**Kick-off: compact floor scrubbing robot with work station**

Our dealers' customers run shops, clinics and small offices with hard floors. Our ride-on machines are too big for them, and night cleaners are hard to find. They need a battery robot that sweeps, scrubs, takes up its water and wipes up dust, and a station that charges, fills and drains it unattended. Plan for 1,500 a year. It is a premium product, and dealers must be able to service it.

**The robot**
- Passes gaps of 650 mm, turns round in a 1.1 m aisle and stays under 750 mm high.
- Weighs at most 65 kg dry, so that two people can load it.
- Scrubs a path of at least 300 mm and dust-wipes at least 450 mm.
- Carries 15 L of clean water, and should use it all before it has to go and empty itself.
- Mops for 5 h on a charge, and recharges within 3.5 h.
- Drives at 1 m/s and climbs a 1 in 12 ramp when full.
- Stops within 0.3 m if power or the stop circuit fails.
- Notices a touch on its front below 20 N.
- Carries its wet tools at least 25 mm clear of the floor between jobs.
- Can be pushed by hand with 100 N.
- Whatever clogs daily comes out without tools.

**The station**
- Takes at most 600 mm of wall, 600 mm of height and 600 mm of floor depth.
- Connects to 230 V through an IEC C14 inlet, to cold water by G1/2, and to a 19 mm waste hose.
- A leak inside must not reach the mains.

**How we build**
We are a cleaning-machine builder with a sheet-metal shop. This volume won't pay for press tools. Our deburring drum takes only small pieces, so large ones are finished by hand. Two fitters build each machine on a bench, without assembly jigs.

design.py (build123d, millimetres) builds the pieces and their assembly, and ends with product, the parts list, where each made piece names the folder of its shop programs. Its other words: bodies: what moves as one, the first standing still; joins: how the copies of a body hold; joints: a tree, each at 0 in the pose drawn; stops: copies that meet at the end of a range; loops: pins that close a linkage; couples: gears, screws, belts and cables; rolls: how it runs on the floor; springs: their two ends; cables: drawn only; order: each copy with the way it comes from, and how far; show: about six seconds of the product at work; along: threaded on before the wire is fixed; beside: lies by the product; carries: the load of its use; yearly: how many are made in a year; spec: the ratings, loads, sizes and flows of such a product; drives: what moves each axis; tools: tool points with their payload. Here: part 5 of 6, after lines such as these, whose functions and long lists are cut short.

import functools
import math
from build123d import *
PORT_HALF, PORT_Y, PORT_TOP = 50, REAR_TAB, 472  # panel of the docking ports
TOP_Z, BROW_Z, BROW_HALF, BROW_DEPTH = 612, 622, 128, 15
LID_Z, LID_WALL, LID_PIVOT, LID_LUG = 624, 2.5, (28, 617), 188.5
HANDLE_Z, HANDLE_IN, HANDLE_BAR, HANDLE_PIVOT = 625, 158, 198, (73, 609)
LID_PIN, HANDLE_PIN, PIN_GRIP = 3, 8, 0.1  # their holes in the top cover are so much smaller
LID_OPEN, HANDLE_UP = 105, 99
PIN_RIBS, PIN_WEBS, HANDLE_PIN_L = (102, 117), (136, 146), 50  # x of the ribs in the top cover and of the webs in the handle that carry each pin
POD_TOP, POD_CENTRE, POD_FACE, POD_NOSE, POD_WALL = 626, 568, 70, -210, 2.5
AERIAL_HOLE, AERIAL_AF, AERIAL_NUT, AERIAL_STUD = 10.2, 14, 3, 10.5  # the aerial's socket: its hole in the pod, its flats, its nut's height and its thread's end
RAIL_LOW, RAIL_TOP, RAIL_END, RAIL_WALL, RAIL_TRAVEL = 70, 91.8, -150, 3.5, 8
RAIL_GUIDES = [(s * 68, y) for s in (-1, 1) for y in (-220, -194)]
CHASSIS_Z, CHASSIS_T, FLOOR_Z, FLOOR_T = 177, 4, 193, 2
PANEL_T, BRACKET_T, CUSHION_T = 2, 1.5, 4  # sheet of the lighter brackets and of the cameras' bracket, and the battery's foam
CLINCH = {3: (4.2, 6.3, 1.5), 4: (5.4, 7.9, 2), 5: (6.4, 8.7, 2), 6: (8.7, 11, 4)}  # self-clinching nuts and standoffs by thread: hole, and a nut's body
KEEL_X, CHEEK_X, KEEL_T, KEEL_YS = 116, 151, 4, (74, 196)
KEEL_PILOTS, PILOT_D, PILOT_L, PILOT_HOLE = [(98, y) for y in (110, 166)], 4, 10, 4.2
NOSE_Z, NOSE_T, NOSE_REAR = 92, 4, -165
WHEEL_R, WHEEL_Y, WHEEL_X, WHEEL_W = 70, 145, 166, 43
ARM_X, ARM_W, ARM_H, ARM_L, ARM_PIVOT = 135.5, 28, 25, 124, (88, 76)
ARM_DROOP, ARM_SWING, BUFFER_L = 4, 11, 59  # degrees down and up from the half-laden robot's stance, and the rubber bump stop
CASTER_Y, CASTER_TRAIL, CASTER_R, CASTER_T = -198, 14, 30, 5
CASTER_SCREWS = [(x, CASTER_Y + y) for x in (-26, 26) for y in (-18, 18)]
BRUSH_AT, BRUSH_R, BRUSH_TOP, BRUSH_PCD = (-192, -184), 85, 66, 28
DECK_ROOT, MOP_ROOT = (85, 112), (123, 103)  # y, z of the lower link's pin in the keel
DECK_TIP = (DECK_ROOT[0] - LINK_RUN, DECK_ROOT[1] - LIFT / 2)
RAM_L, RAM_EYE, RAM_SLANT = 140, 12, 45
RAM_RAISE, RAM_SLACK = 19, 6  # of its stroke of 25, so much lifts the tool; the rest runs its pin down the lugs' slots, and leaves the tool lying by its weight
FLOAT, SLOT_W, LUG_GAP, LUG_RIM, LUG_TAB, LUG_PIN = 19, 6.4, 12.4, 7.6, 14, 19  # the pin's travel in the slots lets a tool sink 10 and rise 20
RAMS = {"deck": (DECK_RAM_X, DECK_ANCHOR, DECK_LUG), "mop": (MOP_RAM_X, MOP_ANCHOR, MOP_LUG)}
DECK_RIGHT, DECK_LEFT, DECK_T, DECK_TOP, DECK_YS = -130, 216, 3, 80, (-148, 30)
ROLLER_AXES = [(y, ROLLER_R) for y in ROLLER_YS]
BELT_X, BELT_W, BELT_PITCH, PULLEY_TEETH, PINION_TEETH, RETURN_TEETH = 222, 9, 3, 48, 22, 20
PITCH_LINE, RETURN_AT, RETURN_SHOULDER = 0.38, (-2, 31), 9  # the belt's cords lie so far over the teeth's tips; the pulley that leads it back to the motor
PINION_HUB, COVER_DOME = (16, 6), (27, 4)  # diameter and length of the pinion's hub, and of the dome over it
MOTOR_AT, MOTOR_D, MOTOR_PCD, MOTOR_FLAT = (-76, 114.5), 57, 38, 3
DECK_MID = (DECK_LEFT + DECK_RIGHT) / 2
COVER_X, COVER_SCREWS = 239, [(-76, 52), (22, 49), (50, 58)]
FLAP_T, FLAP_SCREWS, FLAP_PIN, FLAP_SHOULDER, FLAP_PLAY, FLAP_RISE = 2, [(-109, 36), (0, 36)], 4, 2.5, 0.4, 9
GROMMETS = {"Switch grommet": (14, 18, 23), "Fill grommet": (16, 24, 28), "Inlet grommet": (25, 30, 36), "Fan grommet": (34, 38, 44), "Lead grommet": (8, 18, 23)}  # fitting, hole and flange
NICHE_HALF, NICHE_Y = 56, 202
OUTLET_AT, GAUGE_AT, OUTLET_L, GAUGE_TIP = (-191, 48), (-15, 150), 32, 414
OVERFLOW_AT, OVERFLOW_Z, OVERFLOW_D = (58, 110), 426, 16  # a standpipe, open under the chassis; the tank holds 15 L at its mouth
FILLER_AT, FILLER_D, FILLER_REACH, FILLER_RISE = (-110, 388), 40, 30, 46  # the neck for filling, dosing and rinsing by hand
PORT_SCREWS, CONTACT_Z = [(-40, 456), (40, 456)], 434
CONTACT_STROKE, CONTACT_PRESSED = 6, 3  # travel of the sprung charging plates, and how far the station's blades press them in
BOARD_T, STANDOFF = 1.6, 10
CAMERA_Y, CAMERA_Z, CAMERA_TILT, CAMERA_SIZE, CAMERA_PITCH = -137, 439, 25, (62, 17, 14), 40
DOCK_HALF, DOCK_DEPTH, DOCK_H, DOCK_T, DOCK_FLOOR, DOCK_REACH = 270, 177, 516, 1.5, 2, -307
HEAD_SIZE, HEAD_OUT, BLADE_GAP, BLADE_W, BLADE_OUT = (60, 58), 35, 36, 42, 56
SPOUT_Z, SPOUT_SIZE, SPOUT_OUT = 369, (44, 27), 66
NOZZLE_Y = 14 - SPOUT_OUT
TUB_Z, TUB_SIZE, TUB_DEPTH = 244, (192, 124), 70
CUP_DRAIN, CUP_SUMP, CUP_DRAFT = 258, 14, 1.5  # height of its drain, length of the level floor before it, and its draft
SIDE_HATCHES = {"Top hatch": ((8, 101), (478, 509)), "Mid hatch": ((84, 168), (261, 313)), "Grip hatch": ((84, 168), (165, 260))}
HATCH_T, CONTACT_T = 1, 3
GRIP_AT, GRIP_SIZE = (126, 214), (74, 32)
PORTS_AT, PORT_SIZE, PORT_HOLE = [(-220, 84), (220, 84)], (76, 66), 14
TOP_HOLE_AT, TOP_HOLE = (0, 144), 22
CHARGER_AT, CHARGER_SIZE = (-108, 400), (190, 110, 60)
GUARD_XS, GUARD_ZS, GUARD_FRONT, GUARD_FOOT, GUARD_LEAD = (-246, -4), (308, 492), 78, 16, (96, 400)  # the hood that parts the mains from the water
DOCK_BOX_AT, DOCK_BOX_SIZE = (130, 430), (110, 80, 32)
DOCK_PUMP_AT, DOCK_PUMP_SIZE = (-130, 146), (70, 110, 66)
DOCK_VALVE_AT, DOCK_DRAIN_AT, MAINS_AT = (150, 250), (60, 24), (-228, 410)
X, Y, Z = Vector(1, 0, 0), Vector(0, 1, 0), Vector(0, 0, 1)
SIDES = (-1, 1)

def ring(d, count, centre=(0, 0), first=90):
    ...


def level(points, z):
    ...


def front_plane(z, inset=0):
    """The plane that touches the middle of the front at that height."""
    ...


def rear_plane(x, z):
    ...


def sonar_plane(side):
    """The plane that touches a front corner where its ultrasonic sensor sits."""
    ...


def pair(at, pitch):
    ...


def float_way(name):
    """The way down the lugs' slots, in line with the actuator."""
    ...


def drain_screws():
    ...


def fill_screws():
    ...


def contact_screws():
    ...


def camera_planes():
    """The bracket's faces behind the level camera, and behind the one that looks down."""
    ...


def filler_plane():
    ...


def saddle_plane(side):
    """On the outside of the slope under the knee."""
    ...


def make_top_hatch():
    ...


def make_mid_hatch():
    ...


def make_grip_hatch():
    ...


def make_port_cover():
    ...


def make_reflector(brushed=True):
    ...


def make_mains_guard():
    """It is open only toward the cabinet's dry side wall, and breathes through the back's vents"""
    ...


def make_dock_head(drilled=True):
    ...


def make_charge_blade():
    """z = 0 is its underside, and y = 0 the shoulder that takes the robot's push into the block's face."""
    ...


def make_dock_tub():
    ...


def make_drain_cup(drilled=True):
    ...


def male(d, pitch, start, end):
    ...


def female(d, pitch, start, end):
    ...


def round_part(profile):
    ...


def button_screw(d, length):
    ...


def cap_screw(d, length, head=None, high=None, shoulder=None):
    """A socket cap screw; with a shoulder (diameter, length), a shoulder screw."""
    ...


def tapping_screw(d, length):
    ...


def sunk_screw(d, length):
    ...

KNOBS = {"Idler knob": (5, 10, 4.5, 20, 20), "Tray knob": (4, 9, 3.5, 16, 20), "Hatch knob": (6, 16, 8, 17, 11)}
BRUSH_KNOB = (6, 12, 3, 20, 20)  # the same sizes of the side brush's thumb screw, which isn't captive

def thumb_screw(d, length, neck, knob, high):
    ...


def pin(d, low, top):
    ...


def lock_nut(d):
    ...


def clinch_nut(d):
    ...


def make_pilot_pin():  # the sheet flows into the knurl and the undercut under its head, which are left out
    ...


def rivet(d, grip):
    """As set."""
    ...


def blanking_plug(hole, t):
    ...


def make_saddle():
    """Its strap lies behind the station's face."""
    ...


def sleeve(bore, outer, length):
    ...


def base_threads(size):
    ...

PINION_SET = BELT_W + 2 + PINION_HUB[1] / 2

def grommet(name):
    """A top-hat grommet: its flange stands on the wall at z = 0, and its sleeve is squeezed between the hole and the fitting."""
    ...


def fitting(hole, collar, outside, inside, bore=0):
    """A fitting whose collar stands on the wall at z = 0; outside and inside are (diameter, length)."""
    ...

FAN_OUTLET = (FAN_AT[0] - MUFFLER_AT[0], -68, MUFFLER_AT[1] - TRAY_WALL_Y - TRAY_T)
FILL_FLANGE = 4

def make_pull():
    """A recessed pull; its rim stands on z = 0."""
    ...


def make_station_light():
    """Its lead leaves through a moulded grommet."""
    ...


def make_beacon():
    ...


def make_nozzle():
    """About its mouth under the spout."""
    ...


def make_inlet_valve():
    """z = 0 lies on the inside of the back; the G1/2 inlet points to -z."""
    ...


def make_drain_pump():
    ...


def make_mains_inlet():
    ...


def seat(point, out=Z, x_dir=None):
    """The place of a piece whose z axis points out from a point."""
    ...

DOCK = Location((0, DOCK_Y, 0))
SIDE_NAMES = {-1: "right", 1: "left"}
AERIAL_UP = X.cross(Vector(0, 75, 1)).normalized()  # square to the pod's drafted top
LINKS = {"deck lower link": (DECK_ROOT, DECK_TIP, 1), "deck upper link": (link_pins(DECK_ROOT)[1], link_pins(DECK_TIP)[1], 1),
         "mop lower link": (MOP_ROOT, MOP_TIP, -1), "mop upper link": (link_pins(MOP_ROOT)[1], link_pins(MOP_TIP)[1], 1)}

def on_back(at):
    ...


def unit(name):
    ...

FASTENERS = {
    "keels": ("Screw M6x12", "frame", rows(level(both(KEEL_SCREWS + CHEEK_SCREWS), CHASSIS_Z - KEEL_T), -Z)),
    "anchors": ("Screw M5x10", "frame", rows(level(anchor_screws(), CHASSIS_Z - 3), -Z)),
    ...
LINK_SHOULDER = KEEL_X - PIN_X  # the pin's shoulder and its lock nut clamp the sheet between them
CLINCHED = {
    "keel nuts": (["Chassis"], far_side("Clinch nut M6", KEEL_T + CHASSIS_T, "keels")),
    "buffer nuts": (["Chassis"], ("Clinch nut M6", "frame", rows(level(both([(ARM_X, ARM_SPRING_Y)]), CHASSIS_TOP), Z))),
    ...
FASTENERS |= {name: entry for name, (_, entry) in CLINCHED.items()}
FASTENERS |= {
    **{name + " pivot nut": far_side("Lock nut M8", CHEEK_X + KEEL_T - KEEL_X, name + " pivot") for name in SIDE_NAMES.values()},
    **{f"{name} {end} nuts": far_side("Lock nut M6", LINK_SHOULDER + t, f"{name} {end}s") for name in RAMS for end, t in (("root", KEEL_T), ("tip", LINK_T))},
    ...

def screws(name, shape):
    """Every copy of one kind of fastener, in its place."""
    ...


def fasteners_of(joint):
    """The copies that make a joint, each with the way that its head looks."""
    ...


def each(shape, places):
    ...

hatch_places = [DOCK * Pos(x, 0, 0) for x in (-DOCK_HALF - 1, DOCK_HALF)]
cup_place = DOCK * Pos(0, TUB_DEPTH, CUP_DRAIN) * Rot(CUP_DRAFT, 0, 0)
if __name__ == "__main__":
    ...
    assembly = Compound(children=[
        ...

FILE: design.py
        DOCK * make_mains_guard(),  # Mains guard-1
        DOCK * seat((GUARD_XS[1], *GUARD_LEAD), X) * grommet("Lead grommet"),  # Lead grommet-1
        *each(make_top_hatch(), hatch_places),  # Top hatch
        *each(make_mid_hatch(), hatch_places),  # Mid hatch
        *each(make_grip_hatch(), hatch_places),  # Grip hatch
        *each(make_pull(), [DOCK * seat((s * (DOCK_HALF + 1), *GRIP_AT), X * s, Y) for s in SIDES]),  # Pull
        *each(make_port_cover(), [DOCK * Pos(*at, DOCK_H) for at in PORTS_AT]),  # Port cover
        *each(blanking_plug(PORT_HOLE, HATCH_T), [DOCK * Pos(*at, DOCK_H + HATCH_T) for at in PORTS_AT]),  # Port plug
        DOCK * Pos(*TOP_HOLE_AT, DOCK_H) * blanking_plug(TOP_HOLE, DOCK_T),  # Top plug-1
        *each(make_saddle(), [DOCK * saddle_plane(side).location for side in SIDES]),  # Cable saddle
        DOCK * make_reflector(),  # Reflector-1
        DOCK * Pos(0, 0, DOCK_H) * make_station_light(),  # Station light-1
        DOCK * make_dock_head(),  # Station head-1
        *each(make_charge_blade(), [DOCK * Pos(0, -HEAD_OUT, CONTACT_Z + s * BLADE_GAP / 2 - CONTACT_T / 2) for s in SIDES]),  # Charge blade
        DOCK * seat((0, 2.5 - HEAD_OUT, CONTACT_Z), -Y, X) * make_beacon(),  # Beacon-1
        DOCK * Pos(0, NOZZLE_Y, SPOUT_Z - SPOUT_SIZE[1] / 2 - 0.5) * make_nozzle(),  # Fill nozzle-1
        DOCK * make_dock_tub(),  # Station tub-1
        cup_place * make_drain_cup(),  # Drain cup-1
        DOCK * seat((0, TUB_DEPTH + 2.5, CUP_DRAIN), Y) * fitting(15.9, 22, (14, 18), (15, 7), 11),  # Cup tail-1
        DOCK * seat((DOCK_DRAIN_AT[0], DOCK_DEPTH, DOCK_DRAIN_AT[1]), Y) * fitting(22, 28, (19, 24), (14, 22), 11),  # Waste outlet-1
        unit("Charger"),  # Charger-1
        unit("Station controller"),  # Station controller-1
        on_back(DOCK_PUMP_AT) * make_drain_pump(),  # Drain pump-1
        on_back(DOCK_VALVE_AT) * make_inlet_valve(),  # Inlet valve-1
        DOCK * seat((MAINS_AT[0], DOCK_DEPTH, MAINS_AT[1]), Y, -X) * make_mains_inlet(),  # Mains inlet-1
        *screws("Screw M3x6", button_screw(3, 6)),  # Screw M3x6
        *screws("Screw M3x8", button_screw(3, 8)),  # Screw M3x8
        *screws("Screw M4x6", button_screw(4, 6)),  # Screw M4x6
        *screws("Screw M4x8", button_screw(4, 8)),  # Screw M4x8
        *screws("Screw M4x10", button_screw(4, 10)),  # Screw M4x10
        *screws("Screw M5x10", button_screw(5, 10)),  # Screw M5x10
        *screws("Screw M5x12", button_screw(5, 12)),  # Screw M5x12
        *screws("Screw M6x12", button_screw(6, 12)),  # Screw M6x12
        *screws("Screw M6x16", button_screw(6, 16)),  # Screw M6x16
        *screws("Clamp screw", cap_screw(6, 25)),  # Clamp screw
        *screws("Spring peg", cap_screw(3, 4, 7, 3, (4, 4))),  # Spring peg
        *screws("Arm pivot", cap_screw(8, 13, 16, 7, (10, CHEEK_X - KEEL_X))),  # Arm pivot
        *screws("Link pin", cap_screw(6, 11, 13, 4, (8, LINK_SHOULDER))),  # Link pin
        *screws("Lug pin", cap_screw(5, 9.5, 10, 4, (6, LUG_PIN))),  # Lug pin
        *screws("Return pin", cap_screw(5, 4, 10, 4, (6, RETURN_SHOULDER))),  # Return pin
        *screws("Flap pin", cap_screw(3, 4, 7, 3, (FLAP_PIN, FLAP_SHOULDER))),  # Flap pin
        *screws("Sunk screw", sunk_screw(3, 8)),  # Sunk screw
        *screws("Pilot pin", make_pilot_pin()),  # Pilot pin
        *screws("Bumper pin", cap_screw(6, 11, 13, 4, (8, 4))),  # Bumper pin
        *screws("Ram pin", cap_screw(5, 9.5, 10, 4, (6, RAM_EYE))),  # Ram pin
        *screws("Hub set screw", pin(4, -6, 0)),  # Hub set screw
        *screws("Pulley set screw", pin(4, -10, 0)),  # Pulley set screw
        *screws("Motor set screw", pin(3, -5, 0)),  # Motor set screw
        *screws("Idler knob", thumb_screw(*KNOBS["Idler knob"])),  # Idler knob
        *screws("Tray knob", thumb_screw(*KNOBS["Tray knob"])),  # Tray knob
        *screws("Hatch knob", thumb_screw(*KNOBS["Hatch knob"])),  # Hatch knob
        *screws("Brush knob", thumb_screw(*BRUSH_KNOB)),  # Brush knob
        *screws("Tapping screw 3.5x9.5", tapping_screw(3.5, 9.5)),  # Tapping screw 3.5x9.5
        *screws("Tapping screw 2.9x9.5", tapping_screw(2.9, 9.5)),  # Tapping screw 2.9x9.5
        *screws("Tapping screw 3.5x13", tapping_screw(3.5, 13)),  # Tapping screw 3.5x13
        *screws("Clinch nut M3", clinch_nut(3)),  # Clinch nut M3
        *screws("Clinch nut M4", clinch_nut(4)),  # Clinch nut M4
        *screws("Clinch nut M5", clinch_nut(5)),  # Clinch nut M5
        *screws("Clinch nut M6", clinch_nut(6)),  # Clinch nut M6
        *screws("Hard clinch nut M4", clinch_nut(4)),  # Hard clinch nut M4
        *screws("Hard clinch nut M5", clinch_nut(5)),  # Hard clinch nut M5
        *screws("Lock nut M4", lock_nut(4)),  # Lock nut M4
        *screws("Lock nut M5", lock_nut(5)),  # Lock nut M5
        *screws("Lock nut M6", lock_nut(6)),  # Lock nut M6
        *screws("Lock nut M8", lock_nut(8)),  # Lock nut M8
        *screws("Clinch stud", round_part([(0, 0), (2, 0), (2, 11.5), (1.55, 12), (0, 12)])),  # Clinch stud
        *screws("Standoff", sleeve(3, CLINCH[3][0], STANDOFF)),  # Standoff
        *screws("Floor standoff", sleeve(6, CLINCH[6][0], FLOOR_Z - CHASSIS_Z)),  # Floor standoff
        *screws("Insert", round_part([(1.5, -4), (2, -4), (2, 0), (1.5, 0)])),  # Insert
        *screws("Rivet", rivet(3, DOCK_T + HATCH_T)),  # Rivet
    ])


# ================================================================ the product
GREY, GLOSS, BLACK, COAL, STATION = "#6b6c6f paint", "#141415 plastic", "#252627 plastic", "#3a3c3d plastic", "#5f6266 paint"
POWDER, CYAN, STEEL, ALU = "#232425 paint", "#4fd0e0 plastic", "mild steel S235", "aluminium 6061-T6"
PITCHES = {3: 0.5, 4: 0.7, 5: 0.8, 6: 1, 8: 1.25}


def made(material, finish, *names, folder=None):
    return {name: {"folder": folder or name.lower().replace(" ", "_"), "material": material, "finish": finish} for name in names}


def bought(what, grams, finish, material, threads=()):
    return {"bought": what, "grams": grams, "finish": finish, "material": material, **({"threads": list(threads)} if threads else {})}


def shoulder_screw(seat_d, long, d, length, grams, finish="stainless steel", material="stainless steel 304"):
    return bought(f"shoulder screw {seat_d} x {long}, M{d} x {length}", grams, finish, material, [male(d, PITCHES[d], (0, 0, -long), (0, 0, -long - length))])


def tapped(d, points, way, depth):
    return [female(d, PITCHES[d], point, Vector(point) + way * depth) for point in points]


HUB_MOTOR = "hub servo motor 5.5 inch, 24 V 150 W, 6 N m, with spring-applied 8 N m brake and its hand release, two sealed bearings, lip seal, Hall sensors and 1024-line encoder"
CASTER = "stainless twin-wheel swivel caster 60 mm on a ball race, 50 kg"
GEARMOTOR = "geared DC motor 37 mm, 24 V 15 W, 30:1, 150 rpm"
ACTUATOR = "self-locking linear actuator 24 V 12 W, 300 N, 10 mm/s, stroke 25, IP65, with end switches"
ROLLER_MOTOR = "brushless motor 57 mm, 24 V 150 W, 3000 rpm, 0.48 N m, IP65, with Hall sensors"
BUSH = [male(22, 1, (0, 0, 0), (0, 0, -12))]
PIECES = {
    **made(STEEL, POWDER, "Chassis", "Left keel", "Right keel", "Left cheek", "Right cheek", "Nose plate", "Body floor", "Battery gate", "Port panel"),
    **made(STEEL, "zinc steel", "Axle cap", "Lift link", "Ram anchor", "Deck bridge", "Deck lug", "Tank shelf", "Camera bracket", "Board tray"),
    **made(STEEL, POWDER, "Mop bridge", "Mop lug", "Station floor"),
    **made("stainless steel 304", "#343637 paint", "Deck hood", "Drive plate", "Side plate", "Idler plate"),
    **made("stainless steel 304", "stainless steel", "Blade strap", "Tray rail", "Drip bar"),
    **made("stainless steel 303", "stainless steel", "Roller shaft"),
    **made(ALU, "aluminium", "Wheel arm", "Nose post", "Tank post", "Front post", "Rear post", "Brush hub", "Bearing holder", "Suction spigot"),
    **made("aluminium 6063-T6", "#2c2d2e paint", "Squeegee body", "Mop beam"),
    **made("spring steel", "zinc steel", "Wheel spring", "Bumper spring"),
    **made("PC-ABS", GREY, "Front shell", "Left panel", "Right panel", "Rear apron"),
    **made("PC-ABS", "#4d4e50 paint", "Rear cover"),
    **made("PC-ABS", "#9a9b9d paint", "Lid"),
    **made("PC-ABS", GLOSS, "Top cover", "Pod", "Centre strip"),
    **made("PC-ABS", BLACK, "Handle", "Front skirt", "Rear skirt", "Bumper", "Belt cover", "Left beam cap", "Right beam cap"),
    **made("PC-ABS", "#77787a plastic", "Camera bezel"),
    **made("PC", CYAN, "Light arc"),
    **made("acrylic", CYAN, "Side light"),
    **made("PP", COAL, "Debris tray", "Dirt basket", "Splash flap"),
    **made("aluminium 5052-H32", "aluminium", "Hatch lid"),
    **made("ABS", "white plastic", "Mop plate"),
    **made("felt", "white felt", "Mop pad"),
    **made("foam", "black foam", "Battery pad", "Hatch gasket", "Fan gasket", "End seal"),  # closed-cell EPDM
    **made("rubber NR", "black rubber", "Front blade", "Rear blade"),
    **made("HDPE", "#2f3132 plastic", "Clean tank"),
    **made("HDPE", COAL, "Dirty tank"),
    **made("FR4", "green", "Control board", "Power board"),
    **made("steel DC01", STATION, "Station face", "Station left side", "Station right side", "Station back", "Mains guard", "Top hatch", "Mid hatch", "Grip hatch", "Port cover"),
    **made("aluminium 5052-H32", "#f2f2f2 paint", "Reflector"),
    **made("PC-ABS V0", BLACK, "Station head", "Station tub", "Drain cup"),
    **made("brass C260", "nickel", "Charge blade"),
    "Hub motor stator": bought(HUB_MOTOR, 1800, "steel", STEEL),
    "Hub motor wheel": bought(HUB_MOTOR, 1400, "black rubber", ALU),
    "Hub motor cap": bought(HUB_MOTOR, 70, "#dcdcdc paint", ALU),
    "Caster plate": bought(CASTER, 140, "stainless steel", "stainless steel 304", tapped(5, [(x, y - CASTER_Y, 0) for x, y in CASTER_SCREWS], -Z, CASTER_T)),
    "Caster fork": bought(CASTER, 140, "stainless steel", "stainless steel 304"),
    "Caster wheels": bought(CASTER, 110, "#1d1d1e plastic", "PA6"),
    "Brush motor": bought(GEARMOTOR, 240, "steel", STEEL, tapped(3, level(ring(BRUSH_PCD, 4, first=45), 0), Z, 7)),
    "Brush motor shaft": bought(GEARMOTOR, 10, "steel", "steel C45"),
    "Side brush": bought("side brush 170 mm, nylon bristles on a hub with a hexagon socket", 90, "#1c1d1d plastic", "PA6"),
    "Lift actuator": bought(ACTUATOR, 290, "aluminium", ALU),
    "Lift actuator rod": bought(ACTUATOR, 50, "stainless steel", "stainless steel 304"),
    "Roller motor": bought(ROLLER_MOTOR, 850, "black paint", ALU, tapped(4, level(ring(MOTOR_PCD, 4, first=45), 0), -Z, 8)),
    "Roller motor rotor": bought(ROLLER_MOTOR, 230, "steel", "steel C45"),
    "Roller brush": bought("scrubbing roller 68 x 340, fleece on a core with a 12 mm hexagon bore", 380, "#e6e6e6 plastic", "PP"),
    "Roller pulley": bought("timing pulley HTD 3M, 48 teeth, 9 wide, bore 10", 40, "aluminium", ALU, tapped(4, [(0, 5, 5)], Y, 17)),
    "Motor pulley": bought(f"flanged timing pulley HTD 3M with hub, {PINION_TEETH} teeth, 9 wide, bore 8", 12, "aluminium", ALU, tapped(3, [(0, -4, PINION_SET)], -Y, PINION_HUB[0] / 2 - 4)),
    "Return pulley": bought(f"toothed idler HTD 3M on sealed ball bearings, {RETURN_TEETH} teeth, 9 wide, bore 6", 9, "aluminium", ALU),
    "Belt": bought("double-sided timing belt HTD 432-3M-9", 14, "black rubber", "rubber CR"),
    "Bearing outer ring": {"bought": "BEARING 6900"},  # stainless, with two rubber seals
    "Bearing inner ring": {"bought": "BEARING 6900"},
    "Arm bush": bought("flanged polymer bush 10 x 12 x 9", 1, "#d9d2b0 plastic", "acetal (POM)"),
    "Link bush": bought("flanged polymer bush 8 x 10 x 4", 0.4, "#d9d2b0 plastic", "acetal (POM)"),
    "Spring buffer": bought(f"rubber buffer 16 x {BUFFER_L} with stud M6x8", 18, "black rubber", "rubber NR", [male(6, 1, (0, 0, 0), (0, 0, -8))]),
    "Spring seat": bought("stepped rubber spring seat 24 x 16", 6, "black rubber", "rubber NR"),
    "Hatch washer": bought("threaded retaining washer 6 x 18 x 2, which runs free on a captive screw's neck", 3.5, "stainless steel", "stainless steel 304"),
    "Cover washer": bought("large washer ISO 7093 6.4 x 18 x 1.6", 2.8, "stainless steel", "stainless steel 304"),
    "Chassis trim": bought("edge grommet strip for sheet of 4", 4, "black rubber", "rubber EPDM"),
    "Edge trim": bought("edge grommet strip for sheet of 2", 3, "black rubber", "rubber EPDM"),
    "Bumper switch": bought("slotted optical switch 5 V", 3, "black plastic", "PC"),
    "Cliff sensor": bought("infrared cliff sensor 5 V", 4, "black plastic", "ABS"),
    "Rear cliff sensor": bought("time-of-flight cliff sensor 5 V with switching output", 4, "black plastic", "ABS"),
    "Lidar": bought("2D time-of-flight lidar 5 V 2 W, class 1, 25 m", 130, GLOSS, "PC"),
    "Sonar": bought("twin ultrasonic sensor 5 V", 14, "#4a4b4d plastic", "ABS"),
    "Depth camera": bought("depth camera, USB 5 V 2 W", 28, "#8b8c90 plastic", ALU, tapped(3, level(pair([(0, 0)], CAMERA_PITCH), 0), Z, 6)),
    "Aerial": bought("screw-on 4G, Wi-Fi and Bluetooth aerial", 45, GLOSS, "ABS", [female(10, 1, (0, 0, AERIAL_NUT + 0.5), (0, 0, AERIAL_STUD + 1))]),
    "Aerial socket": bought("bulkhead aerial socket M10 x 1 with hexagon collar", 8, "nickel", "brass C360", [male(10, 1, (0, 0, -POD_WALL + 0.5), (0, 0, AERIAL_STUD))]),
    "Aerial nut": bought("panel nut M10 x 1", 2, "nickel", "brass C360", [female(10, 1, (0, 0, 0), (0, 0, AERIAL_NUT))]),
    "Pod lamp": bought("LED module 24 V 0.5 W", 3, "white plastic", "PC"),
    "LED tape": bought("LED tape 24 V 2 W, self-adhesive", 3, "white plastic", "PET"),
    "Screen": bought("touch screen 7 inch, 5 V 3 W, with bonding gasket", 260, "#d4d5d6 plastic", "glass"),
    "Water pump": bought("diaphragm pump 24 V 8 W, 300 mL/min", 240, "black plastic", "PP"),
    "Water valve": bought("solenoid valve 24 V 4 W, normally shut, with 5 V flow sensor", 120, "white plastic", "PP"),
    "Battery": bought("LiFePO4 battery 25.6 V 42 Ah with protection board, thermistor and one-way charge port", 9800, "#27548c plastic", "ABS V0"),
    "Tank nut": {**bought("closed-end blind rivet nut M6, sealed", 4, "stainless steel", "stainless steel 304", tapped(6, [(0, 0, 2)], -Z, 14)), "set": True},
    "Tank outlet": bought("spin-weld tank outlet M12 x 1.5", 4, "white plastic", "HDPE", [male(12, 1.5, (0, 0, OUTLET_L - 10), (0, 0, OUTLET_L))]),
    "Outlet strainer": bought("screw-off strainer bowl M12 x 1.5 with 6 mm hose tail", 16, "white plastic", "PP", [female(12, 1.5, (0, 0, 0), (0, 0, 10))]),
    "Overflow pipe": bought(f"spin-weld standpipe {OVERFLOW_D} mm", 17, "white plastic", "HDPE"),
    "Filler neck": bought(f"weld-on angled filler neck {FILLER_D} mm", 28, "#2f3132 plastic", "HDPE", [male(FILLER_D, 3, (0, FILLER_RISE - 11, FILLER_REACH), (0, FILLER_RISE, FILLER_REACH))]),
    "Filler cap": bought(f"screw cap {FILLER_D} mm with seal", 9, BLACK, "PP", [female(FILLER_D, 3, (0, 0, -11), (0, 0, 0))]),
    **{name: bought(f"top-hat grommet {fitted} for a hole of {hole}", round(rim / 10), "black rubber", "rubber EPDM") for name, (fitted, hole, rim) in GROMMETS.items()},
    "Level gauge": bought("short push-in float level switch", 8, "white plastic", "PP"),
    "Full switch": bought("long push-in float level switch", 18, "white plastic", "PP"),
    "Drain tail": bought("spin-weld tank fitting with 25 mm hose tail", 12, "black plastic", "HDPE"),
    "Drain pickup": bought("push-fit pickup elbow 28 mm", 16, "black plastic", "PP"),
    "Fill coupling": bought("docking fill coupling with check valve, folding seal cup and brass inserts", 32, "black plastic", "acetal (POM)",
                            tapped(4, [(x, PORT_Y + PANEL_T - NICHE_Y, 0) for x, _ in fill_screws()], Y, FILL_FLANGE)),
    "Suction elbow": bought("push-in tank elbow with 25 mm hose tail", 20, "black plastic", "PP"),
    "Float valve": bought("push-in ball-float shut-off with filter cage", 65, "white plastic", "PP"),
    "Drain valve": bought("two-wire motorised ball valve 20 mm, normally shut and self-closing, with a 12 mm spout and brass inserts, 24 V 5 W", 260, "black plastic", "PP", tapped(4, [(x, 0, 0) for x, _ in drain_screws()], -Y, 8)),
    "Charge contacts": bought(f"two-pole sprung charging contact block 30 V 20 A, stroke {CONTACT_STROKE}, with infrared docking and data transceiver and brass inserts", 90, "black plastic", "PA6-GF30", tapped(4, [(x, 0, 0) for x, _ in contact_screws()], Y, 9)),
    "Suction fan": bought("brushless bypass suction fan 24 V 200 W, 15 kPa, with its driver", 900, "aluminium", ALU, [male(24, 1.5, FAN_OUTLET, Vector(FAN_OUTLET) + Y * 10)]),
    "Muffler": bought("foam-lined exhaust muffler M24 x 1.5 with 25 mm hose tail", 50, "black plastic", "PP", [female(24, 1.5, (0, 0, 0), (0, 0, 10))]),
    "Computer": bought("fanless navigation computer 24 V 15 W with 4G, Wi-Fi and Bluetooth", 330, "black paint", ALU),
    "Wheel driver": bought("dual hub servo driver 24 V, 2 x 15 A, CAN, with brake outputs, safe-torque-off input and soft start", 420, "black paint", ALU),
    "Roller driver": bought("brushless motor driver 24 V 15 A, CAN, with soft start", 130, "black paint", ALU),
    "Stop button": bought("latching two-channel emergency stop button 22 mm, 24 V 3 A", 55, "red plastic", "PA6", BUSH),
    "Main switch": bought("latching main switch 22 mm, 24 V 3 A", 35, "stainless steel", "stainless steel 304", BUSH),
    "Charge socket": bought("charging socket 22 mm with cap, 30 V 20 A", 30, "black plastic", "PA6", BUSH),
    "Panel nut": bought("panel nut M22 x 1", 4, "nickel", "brass C360", [female(22, 1, (0, 0, 0), (0, 0, 4))]),
    "Pull": bought("snap-in recessed pull 74 x 32", 8, "#55585b plastic", "ABS"),
    "Port plug": bought(f"snap-in blanking plug {PORT_HOLE}", 1, "black plastic", "PA6"),
    "Top plug": bought(f"snap-in blanking plug {TOP_HOLE}", 2, "black plastic", "PA6"),
    "Cable saddle": bought("rivet-on cable tie saddle", 3, "zinc steel", STEEL),
    "Station light": bought("LED light bar 24 V 3 W, self-adhesive", 20, CYAN, "PC"),
    "Beacon": bought("infrared docking beacon and data transceiver 5 V", 5, "#2a0808 plastic", "PC"),
    "Fill nozzle": bought("solvent-weld elbow nozzle with 8 mm hose tail", 2, "black plastic", "ABS"),
    "Cup tail": bought("solvent-weld drain fitting with 14 mm hose tail", 6, "black plastic", "ABS"),
    "Waste outlet": bought("bulkhead fitting M22 x 1 with 14 and 19 mm hose tails", 9, "black plastic", "PP", [male(22, 1, (0, 0, 0), (0, 0, -6.8))]),
    "Charger": bought("enclosed battery charger 230 V 500 W, 29.2 V 15 A, with 24 V auxiliary output, fan and thermal cut-out", 1500, "aluminium", ALU, tapped(4, base_threads(CHARGER_SIZE), Z, 8)),
    "Station controller": bought("docking controller 24 V with infrared data link, watchdog, 20 A charge relay and brass inserts", 180, "grey plastic", "ABS V0", tapped(4, base_threads(DOCK_BOX_SIZE), Z, 8)),
    "Drain pump": bought("self-priming waste pump 24 V 60 W, 12 L/min, with brass inserts", 700, "black plastic", "PP", tapped(4, base_threads(DOCK_PUMP_SIZE), Z, 8)),
    "Inlet valve": bought("solenoid inlet valve G1/2, 24 V 5 W, with backflow preventer, 3 L/min regulator, flow meter and brass inserts", 110, "white plastic", "PP", tapped(4, level(pair([(0, 0)], 38), 0), Z, 8)),
    "Mains inlet": bought("snap-in IEC C14 inlet with switch and 5 A fuse, 230 V", 35, "black plastic", "PA6 V0"),
    "Standoff": {"bought": f"STANDOFF M3x{STANDOFF}"},
    "Lid pin": bought(f"knurled hinge pin for plastics {LID_PIN} x 16", 0.9, "stainless steel", "stainless steel 304"),
    "Handle pin": bought(f"knurled hinge pin for plastics {HANDLE_PIN} x {HANDLE_PIN_L}", 20, "stainless steel", "stainless steel 304"),
    "Pilot pin": bought(f"self-clinching pilot pin {PILOT_D} x {PILOT_L} with knurled head", 1, "stainless steel", "stainless steel 420"),
    "Floor standoff": {"bought": f"STANDOFF M6x{FLOOR_Z - CHASSIS_Z}"},
    "Stud M6x25": {"bought": "ROD M6x25"},
    "Clinch stud": {"bought": "STUD M4x12"},
    "Insert": {"bought": "INSERT M3x4"},
    "Rivet": {"bought": f"RIVET 3x{DOCK_T + HATCH_T}", "set": True},
    **{f"Clinch nut M{d}": {"bought": f"CLINCH M{d}"} for d in CLINCH},
    **{f"Hard clinch nut M{d}": {"bought": f"CLINCH M{d}", "finish": "stainless steel", "material": "stainless steel 420"} for d in (4, 5)},  # the hardened kind, for the deck's stainless sheet
    **{f"Lock nut M{d}": {"bought": f"ISO10511 M{d}"} for d in (4, 5, 6, 8)},
    **{kind: {"bought": kind.replace("Screw", "ISO7380"), "finish": "stainless steel"} for kind, _, _ in FASTENERS.values() if kind.startswith("Screw")},
    **{kind: {"bought": kind.replace("Tapping screw", "TAPPING"), "finish": "stainless steel"} for kind, _, _ in FASTENERS.values() if kind.startswith("Tapping")},
    "Clamp screw": {"bought": "ISO4762 M6x25"},
    "Spring peg": shoulder_screw(4, 4, 3, 4, 1.5),
    "Motor set screw": {"bought": "ISO4026 M3x5"},
    "Sunk screw": {"bought": "ISO10642 M3x8", "finish": "stainless steel"},
    "Hub set screw": {"bought": "ISO4026 M4x6"},
    "Pulley set screw": {"bought": "ISO4026 M4x10"},
    "Arm pivot": shoulder_screw(10, CHEEK_X - KEEL_X, 8, 13, 36),
    "Link pin": shoulder_screw(8, round(LINK_SHOULDER), 6, 11, 8),
    "Lug pin": shoulder_screw(6, LUG_PIN, 5, 9.5, 8, "zinc steel", "alloy steel 42CrMo4"),
    "Return pin": shoulder_screw(6, RETURN_SHOULDER, 5, 4, 5),
    "Flap pin": shoulder_screw(FLAP_PIN, FLAP_SHOULDER, 3, 4, 1.3),
    "Bumper pin": shoulder_screw(8, 4, 6, 11, 7),
    "Ram pin": shoulder_screw(6, RAM_EYE, 5, 9.5, 6, "zinc steel", "alloy steel 42CrMo4"),
    "Brush knob": bought("knurled thumb screw M6x12", 33, "stainless steel", "stainless steel 304", [male(6, PITCHES[6], (0, 0, -BRUSH_KNOB[2]), (0, 0, -BRUSH_KNOB[1]))]),
    **{name: bought(f"captive knurled thumb screw M{d}x{long}", round(knob * high / 12), "stainless steel", "stainless steel 304", [male(d, PITCHES[d], (0, 0, -neck), (0, 0, -long))])
       for name, (d, long, neck, knob, high) in KNOBS.items()},
}


def copies(name, *numbers):
    return [f"{name}-{n}" for n in numbers or (1,)]


def firsts(*names):
    return [name + "-1" for name in names]


def upto(name, count):
    return copies(name, *range(1, count + 1))


def fastened_on(body_name):
    return [copy for joint, (_, carrier, _) in FASTENERS.items() if carrier == body_name for copy, _ in fasteners_of(joint)]


def link_bushes(k):
    return copies("Link bush", *range(4 * k - 3, 4 * k + 1))

BODIES = {
    "frame": ["Chassis-1"],
    **{f"{name} arm": copies("Wheel arm", k) + copies("Arm bush", 2 * k - 1, 2 * k) + copies("Axle cap", k) + copies("Spring seat", k) + copies("Hub motor stator", k) for k, name in enumerate(SIDE_NAMES.values(), 1)},
    **{f"{name} wheel": copies("Hub motor wheel", k) + copies("Hub motor cap", k) for k, name in enumerate(SIDE_NAMES.values(), 1)},
    "caster fork": ["Caster fork-1"],
    "caster wheels": ["Caster wheels-1"],
    "side brush": firsts("Brush motor shaft", "Brush hub", "Side brush"),
    "bumper": ["Bumper-1"],
    **{name: copies("Lift link", k) + link_bushes(k) for k, name in enumerate(LINKS, 1)},
    **{f"{name} actuator": copies("Lift actuator", k) for k, name in enumerate(RAMS, 1)},
    **{f"{name} rod": copies("Lift actuator rod", k) for k, name in enumerate(RAMS, 1)},
    "deck": firsts("Deck hood", "Deck bridge", "Drive plate", "Side plate", "Idler plate", "Roller motor", "Belt", "Belt cover", "Debris tray", "Squeegee body", "Front blade", "Rear blade",
                   "Tray rail", "Blade strap", "Suction spigot", "Drip bar") + upto("Deck lug", 2) + upto("End seal", 2) + upto("Bearing holder", 4) + upto("Bearing outer ring", 4),
    **{name + " pin": [] for name in RAMS},
    "splash flap": ["Splash flap-1"],
    "return pulley": ["Return pulley-1"],
    "roller rotor": firsts("Roller motor rotor", "Motor pulley"),
    **{name: copies("Roller shaft", k) + copies("Roller brush", k) + copies("Roller pulley", k) + copies("Bearing inner ring", k, k + 2)
       for k, name in enumerate(("front roller", "rear roller"), 1)},
    "mop": firsts("Mop beam", "Mop bridge", "Left beam cap", "Right beam cap", "Mop plate", "Mop pad") + upto("Mop lug", 2),
    "lid": ["Lid-1"],
    "handle": ["Handle-1"],
}
BODIES = {name: members + (fastened_on(name) if name != "frame" else []) for name, members in BODIES.items()}
STATION_COPIES = (firsts("Station floor", "Station face", "Station left side", "Station right side", "Station back", "Reflector", "Station light", "Station head", "Beacon", "Fill nozzle", "Station tub",
                         "Drain cup", "Cup tail", "Waste outlet", "Charger", "Station controller", "Drain pump", "Inlet valve", "Mains inlet", "Mains guard", "Lead grommet", "Top plug") + ["Panel nut-4"]
                  + [copy for name in (*SIDE_HATCHES, "Pull", "Port cover", "Port plug", "Cable saddle", "Charge blade") for copy in upto(name, 2)] + fastened_on("station"))


def joined(kind, host, *guests):
    return [[guest, host, kind] for guest in guests]


def shared_out(joint, hosts):
    """The copies of a joint with the ways that they look, each with the piece that it sits in."""
    found = fasteners_of(joint)
    return [(copy, out, hosts[k * len(hosts) // len(found)]) for k, (copy, out) in enumerate(found)]


PRESSED_IN = [entry for joint, (sheets, _) in CLINCHED.items() for entry in shared_out(joint, firsts(*sheets))]
DOCK_SIDES = firsts("Station right side", "Station left side")
RIVETED = [(name, hosts) for name in SIDE_HATCHES for hosts in (upto(name, 2), DOCK_SIDES)] + [("saddles", upto("Cable saddle", 2)), ("saddles", ["Station face-1"])]
JOINS = [
    *[[copy, sheet, "press"] for copy, _, sheet in PRESSED_IN],
    *[[copy, sheet, "stake"] for joint, hosts in RIVETED for copy, _, sheet in shared_out(joint, hosts)],
    *joined("press", "Belt cover-1", *upto("Insert", 2)),  # set hot
    *joined("weld", "Deck bridge-1", *upto("Deck lug", 2)), *joined("weld", "Mop bridge-1", *upto("Mop lug", 2)),
    *joined("glue", "Squeegee body-1", *upto("End seal", 2)),
    ["Chassis trim-1", "Chassis-1", "press"], ["Edge trim-1", "Body floor-1", "press"], ["Edge trim-2", "Board tray-1", "press"],
    *[[f"Arm bush-{k}", f"Wheel arm-{(k + 1) // 2}", "press"] for k in range(1, 5)],
    *[[f"Spring seat-{k}", f"Wheel arm-{k}", "press"] for k in (1, 2)],
    *[[f"Link bush-{k}", f"Lift link-{(k + 3) // 4}", "press"] for k in range(1, 17)],
    *[[f"Bearing outer ring-{k}", f"Bearing holder-{k}", "press"] for k in range(1, 5)],
    *[[f"Bearing inner ring-{k}", f"Roller shaft-{k}", "press"] for k in (1, 2)],
    ["Suction spigot-1", "Squeegee body-1", "glue"],
    *joined("glue", "Mop beam-1", "Left beam cap-1", "Right beam cap-1"),
    ["Mop pad-1", "Mop plate-1", "glue"],  # hook tape
    ["Battery pad-1", "Tank shelf-1", "glue"],
    *joined("stake", "Clean tank-1", *copies("Tank nut", 1, 2)), *joined("stake", "Dirty tank-1", *copies("Tank nut", 3, 4, 5, 6, 7)),
    *joined("weld", "Clean tank-1", *firsts("Tank outlet", "Overflow pipe", "Filler neck")), ["Drain tail-1", "Dirty tank-1", "weld"],
    ["Drain pickup-1", "Drain tail-1", "press"],
    *[[name, seal, "press"] for seal, names in (("Switch grommet-1", ("Clean tank-1", "Level gauge-1")), ("Fill grommet-1", ("Clean tank-1", "Fill coupling-1")),
                                                ("Switch grommet-2", ("Dirty tank-1", "Full switch-1")), ("Inlet grommet-1", ("Dirty tank-1", "Suction elbow-1")),
                                                ("Fan grommet-1", ("Dirty tank-1", "Float valve-1"))) for name in names],
    ["Dirt basket-1", "Dirty tank-1", "rests"],
    ["Hatch gasket-1", "Hatch lid-1", "glue"],
    ["Fan gasket-1", "Suction fan-1", "glue"],
    *joined("glue", "Front shell-1", "Centre strip-1", "Camera bezel-1", *upto("Sonar", 2)),
    ["Light arc-1", "Pod-1", "glue"],
    ["Pod lamp-1", "Centre strip-1", "glue"],
    ["Side light-1", "Right panel-1", "glue"], ["Side light-2", "Left panel-1", "glue"],
    *[[f"LED tape-{k}", f"Side light-{k}", "glue"] for k in (1, 2)],
    ["Screen-1", "Top cover-1", "glue"],
    *joined("press", "Top cover-1", *upto("Lid pin", 2), *upto("Handle pin", 2)),
    *joined("weld", "Station face-1", *firsts("Station left side", "Station right side", "Station floor")),  # TIG, stitched
    *joined("weld", "Station floor-1", *firsts("Station left side", "Station right side")),
    ["Mains guard-1", "Station back-1", "weld"], ["Lead grommet-1", "Mains guard-1", "press"],
    *joined("glue", "Station face-1", "Reflector-1", "Station light-1", *upto("Port cover", 2)),
    *[[f"Pull-{k}", f"Grip hatch-{k}", "snap"] for k in (1, 2)],
    *joined("glue", "Station head-1", *upto("Charge blade", 2), "Beacon-1"),
    ["Fill nozzle-1", "Station head-1", "glue"],
    ["Drain cup-1", "Station tub-1", "glue"], ["Cup tail-1", "Station tub-1", "glue"],
    ["Station tub-1", "Station face-1", "glue"],  # a bead of sealant under its screwed flange keeps splashes from the mains
    ["Mains inlet-1", "Station back-1", "snap"], ["Top plug-1", "Station face-1", "snap"],
    *[[f"Port plug-{k}", f"Port cover-{k}", "snap"] for k in (1, 2)],
]


def hinge(name, on, at, axis=X, moves=None, **more):
    return {"name": name, "type": "hinge", "on": on, "moves": moves or name, "at": list(at), "axis": list(axis), **more}


def slide(name, on, moves, at, axis, reach, **more):
    return {"name": name, "type": "slide", "on": on, "moves": moves, "at": list(at), "axis": list(axis), "range": list(reach), **more}


def lift_joints(name):
    """A parallelogram of two links, which an actuator can only draw up: its pin runs in the slots of the tool's lugs."""
    (root, tip, _), (upper, _, _), (x, anchor, lug) = LINKS[name + " lower link"], LINKS[name + " upper link"], RAMS[name]
    return [hinge(name + " lower link", "frame", (0, *root)), hinge(name, name + " lower link", (0, *tip)), hinge(name + " upper link", "frame", (0, *upper)),
            hinge(name + " actuator", "frame", (x, *anchor)),
            slide(name + " lift", name + " actuator", name + " rod", (x, *lug), -float_way(name), (-RAM_SLACK, RAM_RAISE), after={name + " float.slide": 0}),
            slide(name + " float", name, name + " pin", (x, *lug), float_way(name), (0, FLOAT), type="turn-slide", about=list(X), after={name + " lift": 0}, holds_by="load")]


def lifts(stroke):
    """Both actuators at a stroke; below 0 the tools lie on the floor, and the pins run on down their slots."""
    return {f"{name} {joint}": at for name in RAMS for joint, at in (("lift", stroke), ("float.slide", max(0, -stroke)))}


JOINTS = [
    *[hinge(f"{name} arm", "frame", (s * ARM_X, *ARM_PIVOT), range=[-ARM_DROOP, ARM_SWING]) for s, name in SIDE_NAMES.items()],  # it droops into a hollow of the floor
    *[hinge(f"{name} wheel", f"{name} arm", (s * (WHEEL_X + WHEEL_W / 2), WHEEL_Y, WHEEL_R)) for s, name in SIDE_NAMES.items()],
    hinge("caster swivel", "frame", (0, CASTER_Y, NOSE_Z - 12), Z, "caster fork"),
    hinge("caster wheels", "caster fork", (0, CASTER_Y - CASTER_TRAIL, CASTER_R)),
    hinge("side brush", "frame", (*BRUSH_AT, NOSE_Z), Z),
    slide("bumper", "frame", "bumper", (0, RAIL_GUIDES[0][1], NOSE_Z - 2), Y, (0, RAIL_TRAVEL)),
    *lift_joints("deck"), *lift_joints("mop"),
    hinge("roller motor", "deck", (DECK_LEFT, *MOTOR_AT), moves="roller rotor"),
    hinge("return pulley", "deck", (BELT_X, *RETURN_AT)),
    slide("splash flap", "deck", "splash flap", (COVER_X + FLAP_T / 2, *FLAP_SCREWS[0]), Z, (0, FLAP_RISE), holds_by="load"),
    *[hinge(name, "deck", (DECK_MID, *axis)) for name, axis in zip(("front roller", "rear roller"), ROLLER_AXES)],
    hinge("lid", "frame", (0, *LID_PIVOT), -X, range=[0, LID_OPEN], holds_by="hand"),  # its cord comes taut just before the hinge's stop
    hinge("handle", "frame", (0, *HANDLE_PIVOT), range=[0, HANDLE_UP], holds_by="hand"),
]


# ---------------------------------------------------------------- order of assembly
def put(names, way=None, travel=60, **more):
    names = [names] if isinstance(names, str) else list(names)
    return {"put": names, **({"from": [round(v, 4) for v in way], "travel": travel} if way else {}), **more}


def group(name, *steps):
    return {"group": name, "steps": [step for entry in steps for step in (entry if isinstance(entry, list) else [entry])]}


def fasten(*joints, travel=25):
    """Drives in the fasteners of these joints, those that look one way together."""
    steps = []
    for joint in joints:
        ways = {}
        for copy, out in fasteners_of(joint):
            ways.setdefault(tuple(round(v, 4) for v in out), []).append(copy)
        steps += [put(names, way, travel) for way, names in ways.items()]
    return steps


def clinched(sheet):
    """A sheet gets its nuts from their own side, and its studs and standoffs through from behind."""
    ways = {}
    for copy, out, host in PRESSED_IN:
        if host == sheet + "-1":
            ways.setdefault(tuple(round(v, 4) + 0 for v in (out if "nut" in copy else -out)), []).append(copy)
    return group(sheet.lower() + " with nuts", put(sheet + "-1"), [put(names, way, 18) for way, names in ways.items()])


def put_clinched(sheet, way=None, travel=60):
    return [clinched(sheet), put(f"@{sheet.lower()} with nuts", way, travel)]


def trimmed(copy):
    return put(copy, in_place="threaded")  # the strip is pushed on along the edge


def one_each(names, ways, travel):
    return [put(name, way, travel) for name, way in zip(names, ways)]


OUTWARD = (-X, X)
DECK_STEPS = [
    group("squeegee", put("Squeegee body-1"), put("Suction spigot-1", Z, 20), put(upto("End seal", 2), -Z, 20), put("Front blade-1", -Y, 20), put("Rear blade-1", Y, 20), one_each(firsts("Tray rail", "Blade strap"), (-Y, Y), 20), fasten("blades")),
    *[group(f"holder {k}", put(f"Bearing holder-{k}"), put([f"Bearing outer ring-{k}", f"Bearing inner ring-{k}"], X if k < 3 else -X, 12)) for k in range(1, 5)],
    group("belt cover", put("Belt cover-1"), fasten("flap inserts")),
    clinched("Deck hood"), clinched("Side plate"), group("deck bridge", put("Deck bridge-1"), put(upto("Deck lug", 2), Z, 45)),
    group("idler", put("Idler plate-1"), put("@holder 3", X, 20), put("@holder 4", X, 20), fasten("idler holders")),
    group("deck", put("Drive plate-1"), put("@holder 1", -X, 20), put("@holder 2", -X, 20), fasten("drive holders"), put(upto("Roller shaft", 2), -X, 40),
          put(upto("Roller pulley", 2), X, 20), fasten("front roller pulley", "rear roller pulley"), put("@deck hood with nuts", -X, 20), fasten("drive plate"),
          put(firsts("Roller motor", "Roller motor rotor"), -X, 30), fasten("roller motor"), put("Drip bar-1", -X, 380), fasten("drip bar"),
          put(firsts("Motor pulley", "Return pulley"), X, 25), fasten("motor pulley", "return pulley"), put("Belt-1", in_place="wound"),
          put("@squeegee", Y, 60), fasten("squeegee left"), put("@side plate with nuts", -X, 30), fasten("side plate", "squeegee right"), put("@deck bridge", Z, 80), fasten("deck bridge"),
          put(upto("Roller brush", 2), -X, 350), put("@idler", -X, 30), fasten("idler plate"),
          put("Debris tray-1", -X, 360), fasten("debris tray"), put("@belt cover", X, 30), fasten("belt cover"), put("Splash flap-1", X, 10), fasten("flap")),
]
BASE_STEPS = [
    *clinched("Chassis")["steps"], trimmed("Chassis trim-1"), put(upto("Ram anchor", 2) + upto("Rear cliff sensor", 2), -Z), *fasten("anchors", "rear cliff"),
    put(upto("Spring buffer", 2), -Z, 140), put(upto("Wheel spring", 2), -Z, 140),
    *[group(f"arm {k}", put(f"Wheel arm-{k}"), one_each(copies("Arm bush", 2 * k - 1, 2 * k), OUTWARD, 15), put(f"Spring seat-{k}", Z, 15)) for k in (1, 2)],
    *[group(f"{name} leg", put(f"{name.capitalize()} keel-1"), put(f"@arm {k}", X * s, 20), put(f"{name.capitalize()} cheek-1", X * s, 20), fasten(name + " pivot", travel=55), fasten(name + " pivot nut"))
      for k, (s, name) in enumerate(SIDE_NAMES.items(), 1)],  # the pivot lines cheek and keel up on the bench, and the keel's pilots place both
    put("@right leg", -Z, 100), put("@left leg", -Z, 100), *fasten("keels"),
    *[put([f"Hub motor {part}-{k}" for part in ("stator", "wheel", "cap")], way, 60) for k, way in zip((1, 2), OUTWARD)], put(upto("Axle cap", 2), -Z, 20), *fasten("right axle", "left axle"),
    *[group(name, put(f"Lift link-{k}"), one_each(link_bushes(k), OUTWARD * 2, 10)) for k, name in enumerate(LINKS, 1)],
    *[put([f"Lift actuator-{k}", f"Lift actuator rod-{k}"], -Z, 150) for k in (1, 2)], *fasten("ram anchors", "anchor pin nuts"),  # they swing clear of the driver until their rods are pinned
    put("@deck upper link", -Y, 40), put("@deck lower link", (Vector(0, *DECK_TIP) - Vector(0, *DECK_ROOT)).normalized(), 120), *fasten("deck roots", "deck root nuts", travel=18),
    put("@mop lower link", -Z, 70), put("@mop upper link", Y, 120), *fasten("mop roots", "mop root nuts", travel=18),
    put("Lidar-1", -Z), put(firsts("Water pump", "Water valve"), -Z), *fasten("lidar", "water"),
    *DECK_STEPS, put("@deck", -Z, 150), *fasten("deck tips", travel=18),
    *[put(copy, out, 18) if out.X < 0 else put(copy, path=[[18, 0, 0], [0, 0, 20], [150, 0, 0]]) for copy, out in fasteners_of("deck tip nuts")],  # the left ones come in over the drive plate
    put("Lug pin-1", path=[[68, 0, 0], [0, -12, 0], [0, 0, 40], [120, 0, 0]]), *fasten("deck lug nut", travel=12),
    group("mop bridge", put("Mop bridge-1"), put(upto("Mop lug", 2), Z, 45)),
    group("mop", put("Mop beam-1"), put("Left beam cap-1", X, 15), put("Right beam cap-1", -X, 15), put("Mop plate-1", -Z, 10), put("@mop bridge", Z, 40), fasten("mop plate", "mop bridge"), put("Mop pad-1", -Z, 10)),
    put("@mop", Y, 80), *fasten("mop tips", "mop tip nuts", travel=18), *fasten("mop lug", travel=30), *fasten("mop lug nut", travel=12),
    group("nose", put("Nose plate-1"), put(firsts("Caster plate", "Caster fork", "Caster wheels"), -Z, 20), put(firsts("Brush motor", "Brush motor shaft"), Z, 30), put(upto("Cliff sensor", 2), Z, 10),
          put(upto("Bumper switch", 2), -Z, 10), fasten("caster", "brush motor", "cliff", "switches", "spring pegs"), put(upto("Nose post", 4), Z, 10), fasten("nose feet"),
          put("Brush hub-1", -Z, 25), fasten("hub"), put(upto("Bumper spring", 2), -Y, 80), put("Bumper-1", -Y, 120), fasten("bumper", "bumper nuts")),
    put("@nose", -Z, 100), *fasten("nose heads"), put("Side brush-1", -Z, 70), *fasten("side brush"),
    put("Front skirt-1", Z, 140), put("Rear skirt-1", Y, 140), *fasten("skirts"),
]
BODY_STEPS = [
    put(copies("Stud M6x25", 1, 2), Z, 40), *put_clinched("Body floor", Z, 40), trimmed("Edge trim-1"), *fasten("body floor"),
    group("shelf", put("Tank shelf-1"), put("Battery pad-1", -Z, 110)), put("@shelf", Z, 120), *fasten("shelf"), put(upto("Tank post", 2), Z, 30), put(copies("Stud M6x25", 3, 4), Z, 30),
    group("clean tank", put("Clean tank-1"), put(firsts("Tank outlet", "Overflow pipe"), -Z, 240), put(firsts("Filler neck"), filler_plane().z_dir, 15), put("Fill grommet-1", Y, 40),
          put(copies("Tank nut", 1, 2) + ["Switch grommet-1"], Z, 20), put("Level gauge-1", Z, 30)),
    put("@clean tank", Z, 280), put(copies("Stud M6x25", 5, 6), Z, 30), put("Outlet strainer-1", -Z, 120),
    group("port panel", put("Port panel-1"), put("Drain valve-1", -Y, 40), put(firsts("Charge contacts", "Fill coupling"), Y, 35), fasten("drain valve", "contacts", "fill coupling")),
    put("@port panel", Y, 130), *fasten("port feet"),
    group("dirty tank", put("Dirty tank-1"), put(copies("Tank nut", 3, 4, 5) + firsts("Drain tail", "Inlet grommet"), Y, 20), put(copies("Tank nut", 6, 7) + ["Switch grommet-2"], Z, 20),
          put("Full switch-1", Z, 105), put("Drain pickup-1", path=[[0, -40, 0], [0, 0, 300]]), [put(name, path=[[0, -40, 0], [45, 0, 0], [0, 0, 100]]) for name in firsts("Fan grommet", "Float valve")]),
    put("@dirty tank", Z, 320),
    group("tray", clinched("Board tray")["steps"], trimmed("Edge trim-2"), put(firsts("Computer", "Wheel driver", "Roller driver"), Z, 160), fasten("tray units"),
          put("Control board-1", Z, 20), put("Power board-1", Y, 20), fasten("control board", "power board")),
    put("@tray", Z, 180), *fasten("port panel", "dirty tank"), put(upto("Front post", 2) + upto("Rear post", 2), Z, 30), put("Suction elbow-1", Y, 40),
    group("fan", put("Suction fan-1"), put("Fan gasket-1", -Y, 20), put("Muffler-1", -Z, 20)), put("@fan", path=[[0, 12.5, 0], [0, 0, 290]]), *fasten("fan"),
    put("Dirt basket-1", Z, 90), put(upto("Hatch washer", 2), Z, 10), group("hatch", put("Hatch lid-1"), put("Hatch gasket-1", -Z, 10)), put("@hatch", Z, 20), *fasten("hatch"),
    put("Battery-1", -Y, 160), *put_clinched("Battery gate", -Y, 90), *fasten("gate"),
]
COVER_STEPS = [
    *[group(f"{name} panel", put(f"{name.capitalize()} panel-1"), put(f"Side light-{k}", X * s, 10), put(f"LED tape-{k}", X * -s, 10)) for k, (s, name) in enumerate(SIDE_NAMES.items(), 1)],
    put("@right panel", -X, 40), put("@left panel", X, 40), *fasten("side panels"), put("Rear apron-1", Y, 100), *fasten("apron"),
    group("rear cover", put("Rear cover-1"), put(firsts("Stop button", "Main switch", "Charge socket"), rear_plane(0, 0).z_dir, 50), put(upto("Panel nut", 3), -rear_plane(0, 0).z_dir, 50)),
    put("@rear cover", Y, 240), *fasten("rear cover"), put("Filler cap-1", path=[list(filler_plane().y_dir * 12), [0, 40, 0]]),
    group("cameras", put("Camera bracket-1"), one_each(upto("Depth camera", 2), [plane.z_dir for plane in camera_planes()], 20), fasten("cameras")),
    group("pod", put("Pod-1"), put("Light arc-1", Y, 70), put("Aerial socket-1", path=[list(-AERIAL_UP * 14), [0, 40, 0]]), put("Aerial nut-1", AERIAL_UP, 15)),
    group("front", put("Front shell-1"), put("Centre strip-1", -Y, 40), put("Pod lamp-1", -Y, 10), put("@pod", -Y, 45), fasten("pod"), put("Camera bezel-1", Y, 40), put("@cameras", Y, 40), fasten("camera bracket"),
          one_each(upto("Sonar", 2), [sonar_plane(side).z_dir for side in SIDES], 25)),
    put("@front", -Y, 180), *fasten("front shell"),
    put("Top cover-1", front_plane(TOP_Z).y_dir, 70), put(upto("Cover washer", 4), Z, 10), *fasten("top cover"), put("Handle-1", Z, 50),
    *[put(f"Handle pin-{k}", path=[[-s * 85, 0, 0], [0, 40, 0], [0, 0, 30]]) for k, s in enumerate(SIDES, 1)],
    put("Screen-1", Z, 25), group("lid", put("Lid-1"), fasten("lid cord")), put("@lid", Z, 25), *one_each(upto("Lid pin", 2), OUTWARD, 20), put("Aerial-1", AERIAL_UP, 15),
]
STATION_STEPS = [
    group("station head", put("Station head-1"), put("Fill nozzle-1", path=[[0, 0, 4], [0, 70, 0]]), put(upto("Charge blade", 2), -Y, 25), put("Beacon-1", Y, 70)),
    group("station tub", put("Station tub-1"), put("Drain cup-1", -Y, 90), put("Cup tail-1", Y, 15)),
    group("station back", clinched("Station back")["steps"], put("Mains guard-1", -Y, 20), put("Lead grommet-1", X, 10), put("Charger-1", -X, 260),
          put(firsts("Station controller", "Drain pump", "Inlet valve"), -Y, 30), put(firsts("Mains inlet", "Waste outlet"), Y, 40),
          fasten("station units", "back earth"), put("Panel nut-4", -Y, 30)),
    clinched("Station left side"), clinched("Station right side"),
    group("station", put("Station floor-1"), put("Station face-1", Z, 20), put("@station left side with nuts", X, 30), put("@station right side with nuts", -X, 30),
          put(upto("Cable saddle", 2), -saddle_plane(1).z_dir, 15), fasten("saddles", "side earth"), put("@station head", Y, 200), put("@station tub", Y, 260),
          fasten("station face"), put("Reflector-1", -Y, 10), put(["Station light-1", "Top plug-1"] + upto("Port cover", 2), Z, 10), put(upto("Port plug", 2), Z, 10),
          [put([f"{name}-{k}" for name in SIDE_HATCHES], way, 10) for k, way in zip((1, 2), OUTWARD)],
          fasten(*SIDE_HATCHES), one_each(upto("Pull", 2), OUTWARD, 25), put("@station back", Y, 110), fasten("station back")),
    put("@station", Y, 100),
]

# ---------------------------------------------------------------- cables and hoses
# Rails:
#   battery  25.6 V, 30 A fuse   LiFePO4 pack, through the 30 A main relay that the main switch pulls in
#   +24V     25.6 V, 5 A fuse    computer (its USB feeds lidar, cameras and screen), stop circuit, and through 3 A the control board and lights
#   +24M     25.6 V              behind the 30 A stop relay, whose coil the stop button's first channel holds: wheel driver 20 A (set to draw 10.5 A at most, brakes
#                                and all; the peak torque comes at low speed), roller driver 10 A, fan 15 A, each with a soft start;
#                                on the control board behind the button's second channel, 3 A: the wheel driver's safe torque off, lifts, side brush, pump and valves
#   +5V      5 V, 3 A            step-down converter on the control board: bumper switches, four cliff sensors, ultrasonic and flow sensors; 3.3 V from it for the chips
#   charge   29.2 V, 20 A fuse   station's charger through the contacts, or the socket, to the battery's charge port
#   station  230 V, 5 A fuse     inlet with switch to the charger, both under the mains guard; its 24 V output feeds the station's controller, pump, valve, beacon and light;
#                                back and cabinet have an earth stud each
# The hub motors with their encoders and brakes hang on the wheel driver, and the roller motor with its Hall sensors on the roller driver; both drivers take CAN from the
# control board. Either channel of the stop button takes the torque off the wheels and lets their brakes fall, as do the main switch and a flat battery: 2 x 8 N m stop
# the laden robot from 1.1 m/s in 0.2 m. The control board watches the stop relay's contact, and won't start again if it has welded.
# Its H-bridges run the lifts from end switch to end switch, and drive the side brush; its switches drive pump, valves and lights; it sets the fan's speed.
# The robot keeps to 0.1 m/s where lidar, cameras or ultrasonic sensors find something near or the upper camera misses the floor, and when it backs or turns on the spot.
# Before a tight turn it shuts the water, sucks up what stands on the floor, lifts the deck and mops on straight for 0.5 m. The rollers run at half speed, and the fan slowly.
# The transceiver in the contact block and the station's beacon talk both ways. Blades, inlet valve and waste pump are on only while the robot keeps asking for them:
# it stops asking for water when the level gauge trips, and the station shuts off by itself after 15 L or half a second of silence. The flow sensor tells an empty tank.
# Both boards have a conformal coat, which is left out
# Hose clips, cable ties and ring terminals are left out, and so is the loop in the battery's leads that lets it slide out
SHEATH, HOSE, BEND = "black rubber", "grey plastic", 3.6  # bends have so many diameters' radius


def lead(d, *corners, loose=None, finish=SHEATH):
    """A cable that is tied down along its corners. loose: (body, point, direction) of an end that moves, from which it hangs free to the first corner."""
    points, through = [Vector(corner) for corner in corners], []
    runs = [b - a for a, b in zip(points, points[1:])]
    through.append((points[0], runs[0]))
    for k, (corner, before, after) in enumerate(zip(points[1:], runs, runs[1:]), 1):
        a, b, half = before.normalized(), after.normalized(), math.radians(before.get_angle(after)) / 2
        cut = min(BEND * d * math.tan(half), before.length / (1 + (k > 1)), after.length / (1 + (k < len(runs) - 1)))
        through += [(corner - a * cut, a), (corner + (b - a).normalized() * cut * math.tan(half / 2), a + b), (corner + b * cut, b)]
    through.append((points[-1], runs[-1]))
    through = [("frame", *this) for this, after in zip(through, through[1:] + [None]) if not after or (after[0] - this[0]).length > 0.5]
    return {"d": d, "finish": finish, "through": [[name, [round(v, 2) for v in at], [round(v, 3) for v in way.normalized()]] for name, at, way in [loose] * bool(loose) + through]}


def bowed(cable, aside):
    """The same with slack: the middle of its loose run swings aside."""
    (_, start, _), (_, end, way) = cable["through"][:2]
    cable["through"].insert(1, ["frame", list((Vector(start) + Vector(end)) / 2 + aside), way])
    return cable


def spot(place, *point):
    return (place * Location(point)).position
